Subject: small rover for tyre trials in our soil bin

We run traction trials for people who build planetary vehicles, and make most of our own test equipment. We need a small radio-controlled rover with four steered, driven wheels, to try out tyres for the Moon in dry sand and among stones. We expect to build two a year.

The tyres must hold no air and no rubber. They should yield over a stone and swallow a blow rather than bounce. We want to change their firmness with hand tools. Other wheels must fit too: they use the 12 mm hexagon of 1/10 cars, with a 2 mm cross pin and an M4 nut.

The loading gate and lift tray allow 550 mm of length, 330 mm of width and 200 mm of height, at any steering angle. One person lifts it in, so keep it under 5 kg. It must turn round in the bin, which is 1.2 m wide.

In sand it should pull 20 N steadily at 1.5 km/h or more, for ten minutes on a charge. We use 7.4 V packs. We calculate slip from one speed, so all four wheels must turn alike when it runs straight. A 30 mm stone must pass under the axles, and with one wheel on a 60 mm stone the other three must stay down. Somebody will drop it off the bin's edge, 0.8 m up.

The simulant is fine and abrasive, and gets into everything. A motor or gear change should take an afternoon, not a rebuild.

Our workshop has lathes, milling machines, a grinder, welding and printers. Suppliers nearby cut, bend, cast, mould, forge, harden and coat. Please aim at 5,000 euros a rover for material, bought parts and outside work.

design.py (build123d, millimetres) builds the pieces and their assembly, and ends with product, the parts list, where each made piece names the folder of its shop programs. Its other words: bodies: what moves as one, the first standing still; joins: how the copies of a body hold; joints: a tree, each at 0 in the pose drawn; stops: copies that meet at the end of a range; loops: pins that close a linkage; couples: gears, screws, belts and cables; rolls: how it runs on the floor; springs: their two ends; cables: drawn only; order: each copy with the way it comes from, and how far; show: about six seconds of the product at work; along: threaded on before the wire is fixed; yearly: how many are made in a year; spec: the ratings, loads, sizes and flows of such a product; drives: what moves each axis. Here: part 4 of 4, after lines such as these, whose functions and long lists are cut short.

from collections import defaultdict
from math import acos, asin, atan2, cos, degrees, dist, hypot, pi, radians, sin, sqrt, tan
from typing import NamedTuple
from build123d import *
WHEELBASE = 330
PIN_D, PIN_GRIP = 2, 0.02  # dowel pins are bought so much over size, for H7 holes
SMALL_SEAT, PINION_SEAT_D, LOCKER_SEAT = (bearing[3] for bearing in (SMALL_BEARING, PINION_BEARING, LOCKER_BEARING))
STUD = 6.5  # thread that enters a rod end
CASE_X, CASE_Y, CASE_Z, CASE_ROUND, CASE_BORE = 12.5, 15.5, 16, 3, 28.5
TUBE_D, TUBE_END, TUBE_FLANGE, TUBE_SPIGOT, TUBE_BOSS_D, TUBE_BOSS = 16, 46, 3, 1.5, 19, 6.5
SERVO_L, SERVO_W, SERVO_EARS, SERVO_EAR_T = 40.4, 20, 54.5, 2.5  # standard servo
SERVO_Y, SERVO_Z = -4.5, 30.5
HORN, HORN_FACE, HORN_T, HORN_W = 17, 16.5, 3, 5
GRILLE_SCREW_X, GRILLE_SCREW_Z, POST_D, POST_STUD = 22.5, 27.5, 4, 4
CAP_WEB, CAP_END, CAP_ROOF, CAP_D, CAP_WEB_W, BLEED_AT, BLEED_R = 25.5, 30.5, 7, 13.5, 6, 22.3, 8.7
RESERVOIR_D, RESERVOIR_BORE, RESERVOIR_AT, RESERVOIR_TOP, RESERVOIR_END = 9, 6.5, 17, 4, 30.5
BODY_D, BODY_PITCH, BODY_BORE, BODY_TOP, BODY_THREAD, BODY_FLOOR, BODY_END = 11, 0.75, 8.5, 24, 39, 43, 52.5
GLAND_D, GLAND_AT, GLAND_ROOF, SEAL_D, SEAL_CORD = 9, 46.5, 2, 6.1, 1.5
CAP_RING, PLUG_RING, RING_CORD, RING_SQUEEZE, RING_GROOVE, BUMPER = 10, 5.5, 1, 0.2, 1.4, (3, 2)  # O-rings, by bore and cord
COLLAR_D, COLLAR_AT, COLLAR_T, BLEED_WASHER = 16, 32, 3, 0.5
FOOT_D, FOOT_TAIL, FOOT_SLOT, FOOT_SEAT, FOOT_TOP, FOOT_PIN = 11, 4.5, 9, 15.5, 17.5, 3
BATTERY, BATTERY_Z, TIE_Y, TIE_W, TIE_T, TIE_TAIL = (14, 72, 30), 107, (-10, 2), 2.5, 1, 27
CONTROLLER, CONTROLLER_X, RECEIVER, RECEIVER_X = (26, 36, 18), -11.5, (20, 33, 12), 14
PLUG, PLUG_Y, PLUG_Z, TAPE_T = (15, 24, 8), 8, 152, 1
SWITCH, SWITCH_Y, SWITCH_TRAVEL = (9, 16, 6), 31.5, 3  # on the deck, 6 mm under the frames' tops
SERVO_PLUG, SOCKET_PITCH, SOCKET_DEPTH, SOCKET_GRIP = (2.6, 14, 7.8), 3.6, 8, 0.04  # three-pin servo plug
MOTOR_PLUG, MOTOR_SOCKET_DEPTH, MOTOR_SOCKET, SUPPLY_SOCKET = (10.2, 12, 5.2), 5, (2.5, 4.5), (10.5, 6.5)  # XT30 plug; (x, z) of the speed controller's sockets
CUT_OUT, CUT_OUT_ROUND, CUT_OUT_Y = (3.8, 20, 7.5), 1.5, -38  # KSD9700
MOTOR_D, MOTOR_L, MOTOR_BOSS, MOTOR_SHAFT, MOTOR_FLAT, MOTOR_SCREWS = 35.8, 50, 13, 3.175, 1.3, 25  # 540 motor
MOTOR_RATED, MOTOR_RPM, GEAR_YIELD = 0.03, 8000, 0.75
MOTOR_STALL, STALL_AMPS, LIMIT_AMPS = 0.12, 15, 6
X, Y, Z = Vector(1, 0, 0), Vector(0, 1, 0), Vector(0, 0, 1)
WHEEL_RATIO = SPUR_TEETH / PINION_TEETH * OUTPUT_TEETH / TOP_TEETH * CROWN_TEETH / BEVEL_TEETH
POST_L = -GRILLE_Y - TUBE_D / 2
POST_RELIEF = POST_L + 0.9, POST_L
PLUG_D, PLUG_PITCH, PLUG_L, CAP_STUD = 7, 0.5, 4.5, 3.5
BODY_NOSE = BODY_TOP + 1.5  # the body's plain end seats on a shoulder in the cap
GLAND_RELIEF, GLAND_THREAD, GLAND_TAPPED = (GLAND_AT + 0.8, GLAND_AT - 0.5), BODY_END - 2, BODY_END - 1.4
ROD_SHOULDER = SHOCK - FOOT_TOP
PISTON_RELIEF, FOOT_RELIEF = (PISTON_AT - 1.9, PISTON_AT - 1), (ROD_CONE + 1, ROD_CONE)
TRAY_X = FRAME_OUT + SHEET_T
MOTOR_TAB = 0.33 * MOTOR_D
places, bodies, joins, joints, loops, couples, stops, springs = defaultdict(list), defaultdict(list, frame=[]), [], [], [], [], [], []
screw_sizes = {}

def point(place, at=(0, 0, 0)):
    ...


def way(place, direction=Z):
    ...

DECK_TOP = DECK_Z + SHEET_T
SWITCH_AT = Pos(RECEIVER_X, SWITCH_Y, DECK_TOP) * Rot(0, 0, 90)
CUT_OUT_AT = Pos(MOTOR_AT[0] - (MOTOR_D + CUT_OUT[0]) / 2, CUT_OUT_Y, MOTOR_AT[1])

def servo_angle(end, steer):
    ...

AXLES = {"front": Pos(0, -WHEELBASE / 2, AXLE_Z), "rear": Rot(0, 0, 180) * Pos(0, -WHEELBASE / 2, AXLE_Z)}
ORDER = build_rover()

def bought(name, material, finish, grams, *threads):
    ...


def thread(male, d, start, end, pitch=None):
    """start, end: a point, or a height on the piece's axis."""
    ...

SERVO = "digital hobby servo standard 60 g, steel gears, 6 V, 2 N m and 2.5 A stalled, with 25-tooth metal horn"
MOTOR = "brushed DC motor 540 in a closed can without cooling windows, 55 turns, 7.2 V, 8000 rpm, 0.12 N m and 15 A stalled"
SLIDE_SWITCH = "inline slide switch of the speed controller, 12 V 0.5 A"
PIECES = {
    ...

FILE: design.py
    "Servo horn": bought(SERVO, "aluminium", "aluminium", 1, thread(False, 3, (HORN, 0, HORN_FACE), (HORN, 0, HORN_FACE - HORN_T))),
    "Motor": bought(MOTOR, "steel", "#1420c8 paint", 160, *[thread(False, 3, (side * MOTOR_SCREWS / 2, 0, 0), (side * MOTOR_SCREWS / 2, 0, -4)) for side in (1, -1)]),
    "Motor shaft": bought(MOTOR, "steel", "steel", 1),
    "Thermal cut-out": bought("bimetal thermal cut-out KSD9700, opens at 80 C and resets itself, 16 A", "steel", "steel", 2),
    "Motor plug": bought("keyed motor plug XT30, 30 A", "PA6", "#d8c040 plastic", 1),
    "Speed controller": bought(f"reversing brushed speed controller, 7.4 V 40 A, with a 6 V 6 A supply on two servo sockets, heat sink, low-voltage cut-off and a motor current limiter, set to {LIMIT_AMPS} A", "ABS", "dark grey plastic", 39),
    "Receiver": bought("radio receiver 2.4 GHz, four channels, 6 V, with fail-safe", "ABS", "black plastic", 9),
    "Servo plug": bought("keyed three-pin servo plug, 3 A", "PA6", "black plastic", 0.3),
    "Switch": bought(SLIDE_SWITCH, "ABS", "black plastic", 1.5),
    "Switch slider": bought(SLIDE_SWITCH, "ABS", "red plastic", 0.1),
    "Battery": bought("lithium polymer pack 2S in a hard case, 7.4 V, 900 mAh, with balancing protection board (25 A cut-off) and thermistor", "lithium polymer", "black plastic", 62),
    "Battery plug": bought("keyed battery plug and socket XT60, 60 A", "PA6", "#d8c040 plastic", 7),
    **{name: {**bought("releasable cable tie 2.5 x 160, nylon, 80 N", "PA6", "white plastic", 0.45), "flexible": True} for name in ("Cable tie", "Motor tie")},
    **{f"{unit} tape": bought("double-sided foam tape, 1 mm", "foam", "dark grey plastic", 0.2) for unit in ("Battery plug", "Speed controller", "Receiver", "Switch")},
    "Flanged bearing outer ring": bought("ball bearing MF105-2RS, 5 x 10 x 4, flanged", "bearing steel", "steel", 0.9),
    "Flanged bearing inner ring": bought("ball bearing MF105-2RS, 5 x 10 x 4, flanged", "bearing steel", "steel", 0.5),
    "Locker bearing outer ring": bought("ball bearing 6700-2RS, 10 x 15 x 4", "bearing steel", "steel", 1.1),
    "Locker bearing inner ring": bought("ball bearing 6700-2RS, 10 x 15 x 4", "bearing steel", "steel", 0.8),
    "Spur bearing outer ring": bought("ball bearing MR105-2RS, 5 x 10 x 4", "bearing steel", "steel", 0.8),
    "Spur bearing inner ring": bought("ball bearing MR105-2RS, 5 x 10 x 4", "bearing steel", "steel", 0.5),
    "Pinion bearing outer ring": {"bought": "BEARING 695"},
    "Pinion bearing inner ring": {"bought": "BEARING 695"},
    **{f"Pin {d}x{length}": bought(f"hardened dowel pin, over size, {d + PIN_GRIP:g} x {length}, steel", "hardened steel, 60 HRC", "ground steel", grams) for d, length, grams in ((2, 8, 0.2), (2, 10, 0.25), (2, 12, 0.3), (3, 10, 0.55))},
    "Spring pin": {**bought("slotted spring pin ISO 8752 2 x 8, heavy duty, 2.82 kN", "spring steel", "oiled spring steel", 0.12), "flexible": True},
    "Washer M4": {"bought": "ISO7089 M4"},
    **{f"Nut {size}": {"bought": f"ISO4032 {size}"} for size in ("M2.5", "M3")},
    **{f"Lock nut {size}": {"bought": f"ISO10511 {size}"} for size in ("M3", "M4")},
    **{name: {"bought": f"{standard} M{d}x{length}", "finish": "blackened steel" if name == "Button screw M2.5x6" else "stainless steel"} for name, (standard, d, length) in screw_sizes.items()},
}
MADE_THREADS = {
    "Shock body": [thread(True, BODY_D, BODY_NOSE, BODY_THREAD, BODY_PITCH), thread(True, GLAND_D, GLAND_RELIEF[0], GLAND_THREAD, BODY_PITCH)],
    "Shock cap": [thread(False, BODY_D, CAP_END, BODY_NOSE - 0.3, BODY_PITCH), thread(False, PLUG_D, (RESERVOIR_AT, 0, RESERVOIR_END), (RESERVOIR_AT, 0, RESERVOIR_END - PLUG_L - 1), PLUG_PITCH)],
    "Preload collar": [thread(False, BODY_D, COLLAR_AT, COLLAR_AT + COLLAR_T + 1, BODY_PITCH)],
    "Seal cap": [thread(False, GLAND_D, GLAND_AT, GLAND_TAPPED, BODY_PITCH)],
    "Reservoir plug": [thread(True, PLUG_D, RESERVOIR_END - PLUG_L, RESERVOIR_END - RING_GROOVE, PLUG_PITCH)],
    "Shock shaft": [thread(True, 3, FOOT_RELIEF[0], ROD_SHOULDER + STUD)],
    "Shock foot": [thread(False, 3, FOOT_TOP, FOOT_SLOT)],
    "Grille post": [thread(True, 2.5, POST_RELIEF[0], POST_L + POST_STUD)],
    "Axle tube": [thread(False, 2.5, (0, -TUBE_D / 2, GRILLE_SCREW_X - CASE_X), (0, POST_STUD - TUBE_D / 2, GRILLE_SCREW_X - CASE_X))],
}
for name, threads in MADE_THREADS.items():
    PIECES[name]["threads"] = threads


def lead(d, colour, *course):
    """course: (point, direction) on the frame, or (body, point, direction)."""
    return {"d": d, "finish": f"{colour} rubber", "through": [[*(["frame"] if len(stop) == 2 else []), *[part if isinstance(part, str) else list(part) for part in stop]] for stop in course]}


def power_leads():
    """Battery to plug, plug to speed controller, and motor plug to motor by way of the cut-out: 1.5 mm2 silicone wire."""
    plug_x, face = TRAY_X + TAPE_T + PLUG[2] / 2, -CONTROLLER[1] / 2
    for colour, k in (("#b01828", 0), ("black", 1)):
        pole = PLUG_Z - 3.6 + 7.2 * k
        yield lead(
            3, colour, ((34, -BATTERY[1] / 2, 124 + 4 * k), -Y), ((43.5, -45.5, 122 + 4 * k), (1, 0, -0.2)), ((53, -36, 120 + 4 * k), Y), ((47.5, 0, 119 + 4 * k), Y),
            ((49 + 3.5 * k, 24, 124 + 2 * k), (0, 1, 0.6)), ((46 + 3.5 * k, 33, 139 + 2 * k), (-0.4, 0, 1)), ((plug_x, PLUG_Y + PLUG[1] / 2, pole), -Y),
        )
        yield lead(
            3, colour, ((plug_x, PLUG_Y - PLUG[1] / 2, pole), -Y), ((34 - k, -22 + 5 * k, 159 + 5 * k), (-0.4, -0.5, 0.8)), ((17, -27 + 5 * k, 170), (-1, -0.15, 0.1)),
            ((-4 + 2 * k, -30 + 4 * k, 171 - k), (-1, -0.2, -0.1)), ((-19 + 4 * k, -32 + 2 * k, 161), (-0.5, 0.3, -1)), ((-21 + 4 * k, face, DECK_TOP + 5), Y),
        )
    x, y, z = point(places["Motor plug"][0], (0, -MOTOR_PLUG[1], 0))
    tabs = [point(places["Motor"][0], (0, side * MOTOR_TAB, -MOTOR_L - 5)) for side in (1, -1)]
    legs = [point(CUT_OUT_AT, (0, -CUT_OUT[1] / 2, side * 1.5)) for side in (1, -1)]
    yield lead(2.6, "black", ((x + 2.5, y, z), -Y), ((-4, -42, 158), -Y), ((2, -62, 148), (0.4, -1, -0.8)), ((11, -76, 133), (0.3, 0, -1)), (tabs[0], Y))
    yield lead(2.6, "#2040c0", ((x - 2.5, y, z), -Y), ((-9, -42, 158), -Y), ((-7, -62, 148), (0, -1, -0.8)), ((-10, -73, 130), (-0.4, 0, -1)), ((-17, -60, 118), Y), (legs[0], Y))
    yield lead(2, "#2040c0", (legs[1], -Y), ((-19, -67, 111), -Y), ((-12.5, -74, 110), X), (tabs[1], Y))


def signal_leads():
    """Each servo's orange signal lead and its blue supply pair, with slack for the axles' whole twist; the receiver's lead; the switch's pair."""
    plugs = [point(place, (0, 1 - SERVO_PLUG[1], 0)) for place in places["Servo plug"]]
    homes = {
        "front": ([((14, -44, 160), Y), (plugs[2], Y)], [((-0.5, -47, 160), Y), (plugs[3], Y)]),
        "rear": ([((-6, 43, 161), -Y), ((2.8, 18, 161), -Y), ((3, -21, 165), -Y), ((7.5, -31, 159), (0.6, 0, -0.8)), (plugs[1], Y)], [((-1, 45, 159), -Y), (plugs[4], -Y)]),
    }
    for end, axle in AXLES.items():
        for k, (colour, home) in enumerate(zip(("#e08830", "#2040c0"), homes[end])):
            course = [(f"{end} axle", (SERVO_L / 2, 15.5 + 2.5 * k, SERVO_Z), X), (f"{end} axle", (30 - 2.5 * k, 27, 36), (0, 1, 0.6)), ("frame", (8 - 9 * k, 85, 80), (-0.1, 1, 0.8))]
            yield lead(2.2, colour, *[(body, point(axle, at), way(axle, heading)) for body, at, heading in course], *home)
    yield lead(2.2, "black", ((-9, -CONTROLLER[1] / 2, DECK_TOP + 11.5), -Y), ((0, -29, 158), (1, 0, -0.3)), (plugs[0], Y))
    yield lead(2, "#b01828", (point(SWITCH_AT, (0, SWITCH[1] / 2, TAPE_T + SWITCH[2] / 2)), -X), ((-4, 32, 148), -X), ((-12, CONTROLLER[1] / 2, DECK_TOP + 5), -Y))


def scene(seconds, distance, steer=0, front=(0, 0), rear=(0, 0)):
    move = {"roll": distance}
    for end, angle, pressed in (("front", steer, front), ("rear", -steer, rear)):
        move[f"{end} steering"] = servo_angle(end, angle)
        move.update({f"{end} {label} shock": -by for label, by in zip(("left", "right"), pressed)})
    return {"move": move, "seconds": seconds}


product = {
    "name": "Lunar wheel test rover with ball-filled chainmail tyres",
    "yearly": 2,
    "pieces": PIECES,
    "bodies": dict(bodies),
    "joins": joins,
    "joints": joints,
    "loops": loops,
    "couples": couples,
    "stops": stops,
    "springs": springs,
    "drives": [
        # One traction axis: the rear axle is shafted to the front one, the torques are those of all four wheels together, and the current limit sets the peak.
        {"joint": "front locker", "by": ["Motor-1", "Motor shaft-1"], "rated": round(MOTOR_RATED * WHEEL_RATIO * GEAR_YIELD, 1), "peak": round(MOTOR_STALL * LIMIT_AMPS / STALL_AMPS * WHEEL_RATIO * GEAR_YIELD, 1), "speed": round(6 * MOTOR_RPM / WHEEL_RATIO)},
        *[{"joint": f"{end} steering", "by": [f"Servo-{k}", f"Servo output-{k}"], "rated": 0.66, "peak": 2, "speed": 350} for k, end in enumerate(AXLES, 1)],
    ],
    "rolls": {"along": [0, -1, 0], "wheels": [[body, name] for body, names in bodies.items() for name in names if name.startswith("Mail casing")]},
    # 7.4 V rail: battery (its board cuts off at 25 A) through the keyed plug to the speed controller (40 A), which feeds and brakes the motor (about 4 A in a full pull, held to 6 A when stalled)
    # through the motor plug (30 A); the cut-out (16 A) lies in the blue lead, and opens it when the can reaches 80 C.
    # 6 V rail: the speed controller's supply (6 A), by a plug (3 A) and a blue pair of its own to each servo (2.5 A stalled), and by its three-core lead to the receiver (0.1 A).
    # The orange leads carry only the signals from the receiver to the servos, which have their own potentiometers.
    # Stops: the slide switch on the speed controller's pair, the battery plug, and the receiver's fail-safe.
    "cables": [*power_leads(), *signal_leads()],
    "order": ORDER,
    "show": [
        scene(0.5, 0),
        scene(0.8, WHEELBASE / 3, front=(7, 7)),
        scene(1, WHEELBASE * 5 / 6),
        scene(1, WHEELBASE * 4 / 3, rear=(7, 7)),
        scene(0.8, WHEELBASE * 5 / 3),
        scene(0.8, WHEELBASE * 2, front=(8.5, 3.5), rear=(3.5, 8.5)),
        scene(0.8, WHEELBASE * 7 / 3),
        scene(0.7, WHEELBASE * 7 / 3, steer=28),
        scene(1.1, WHEELBASE * 7 / 3, steer=-28),
    ],
    "spec": {"grams": 4100, "volts": 7.4},
}
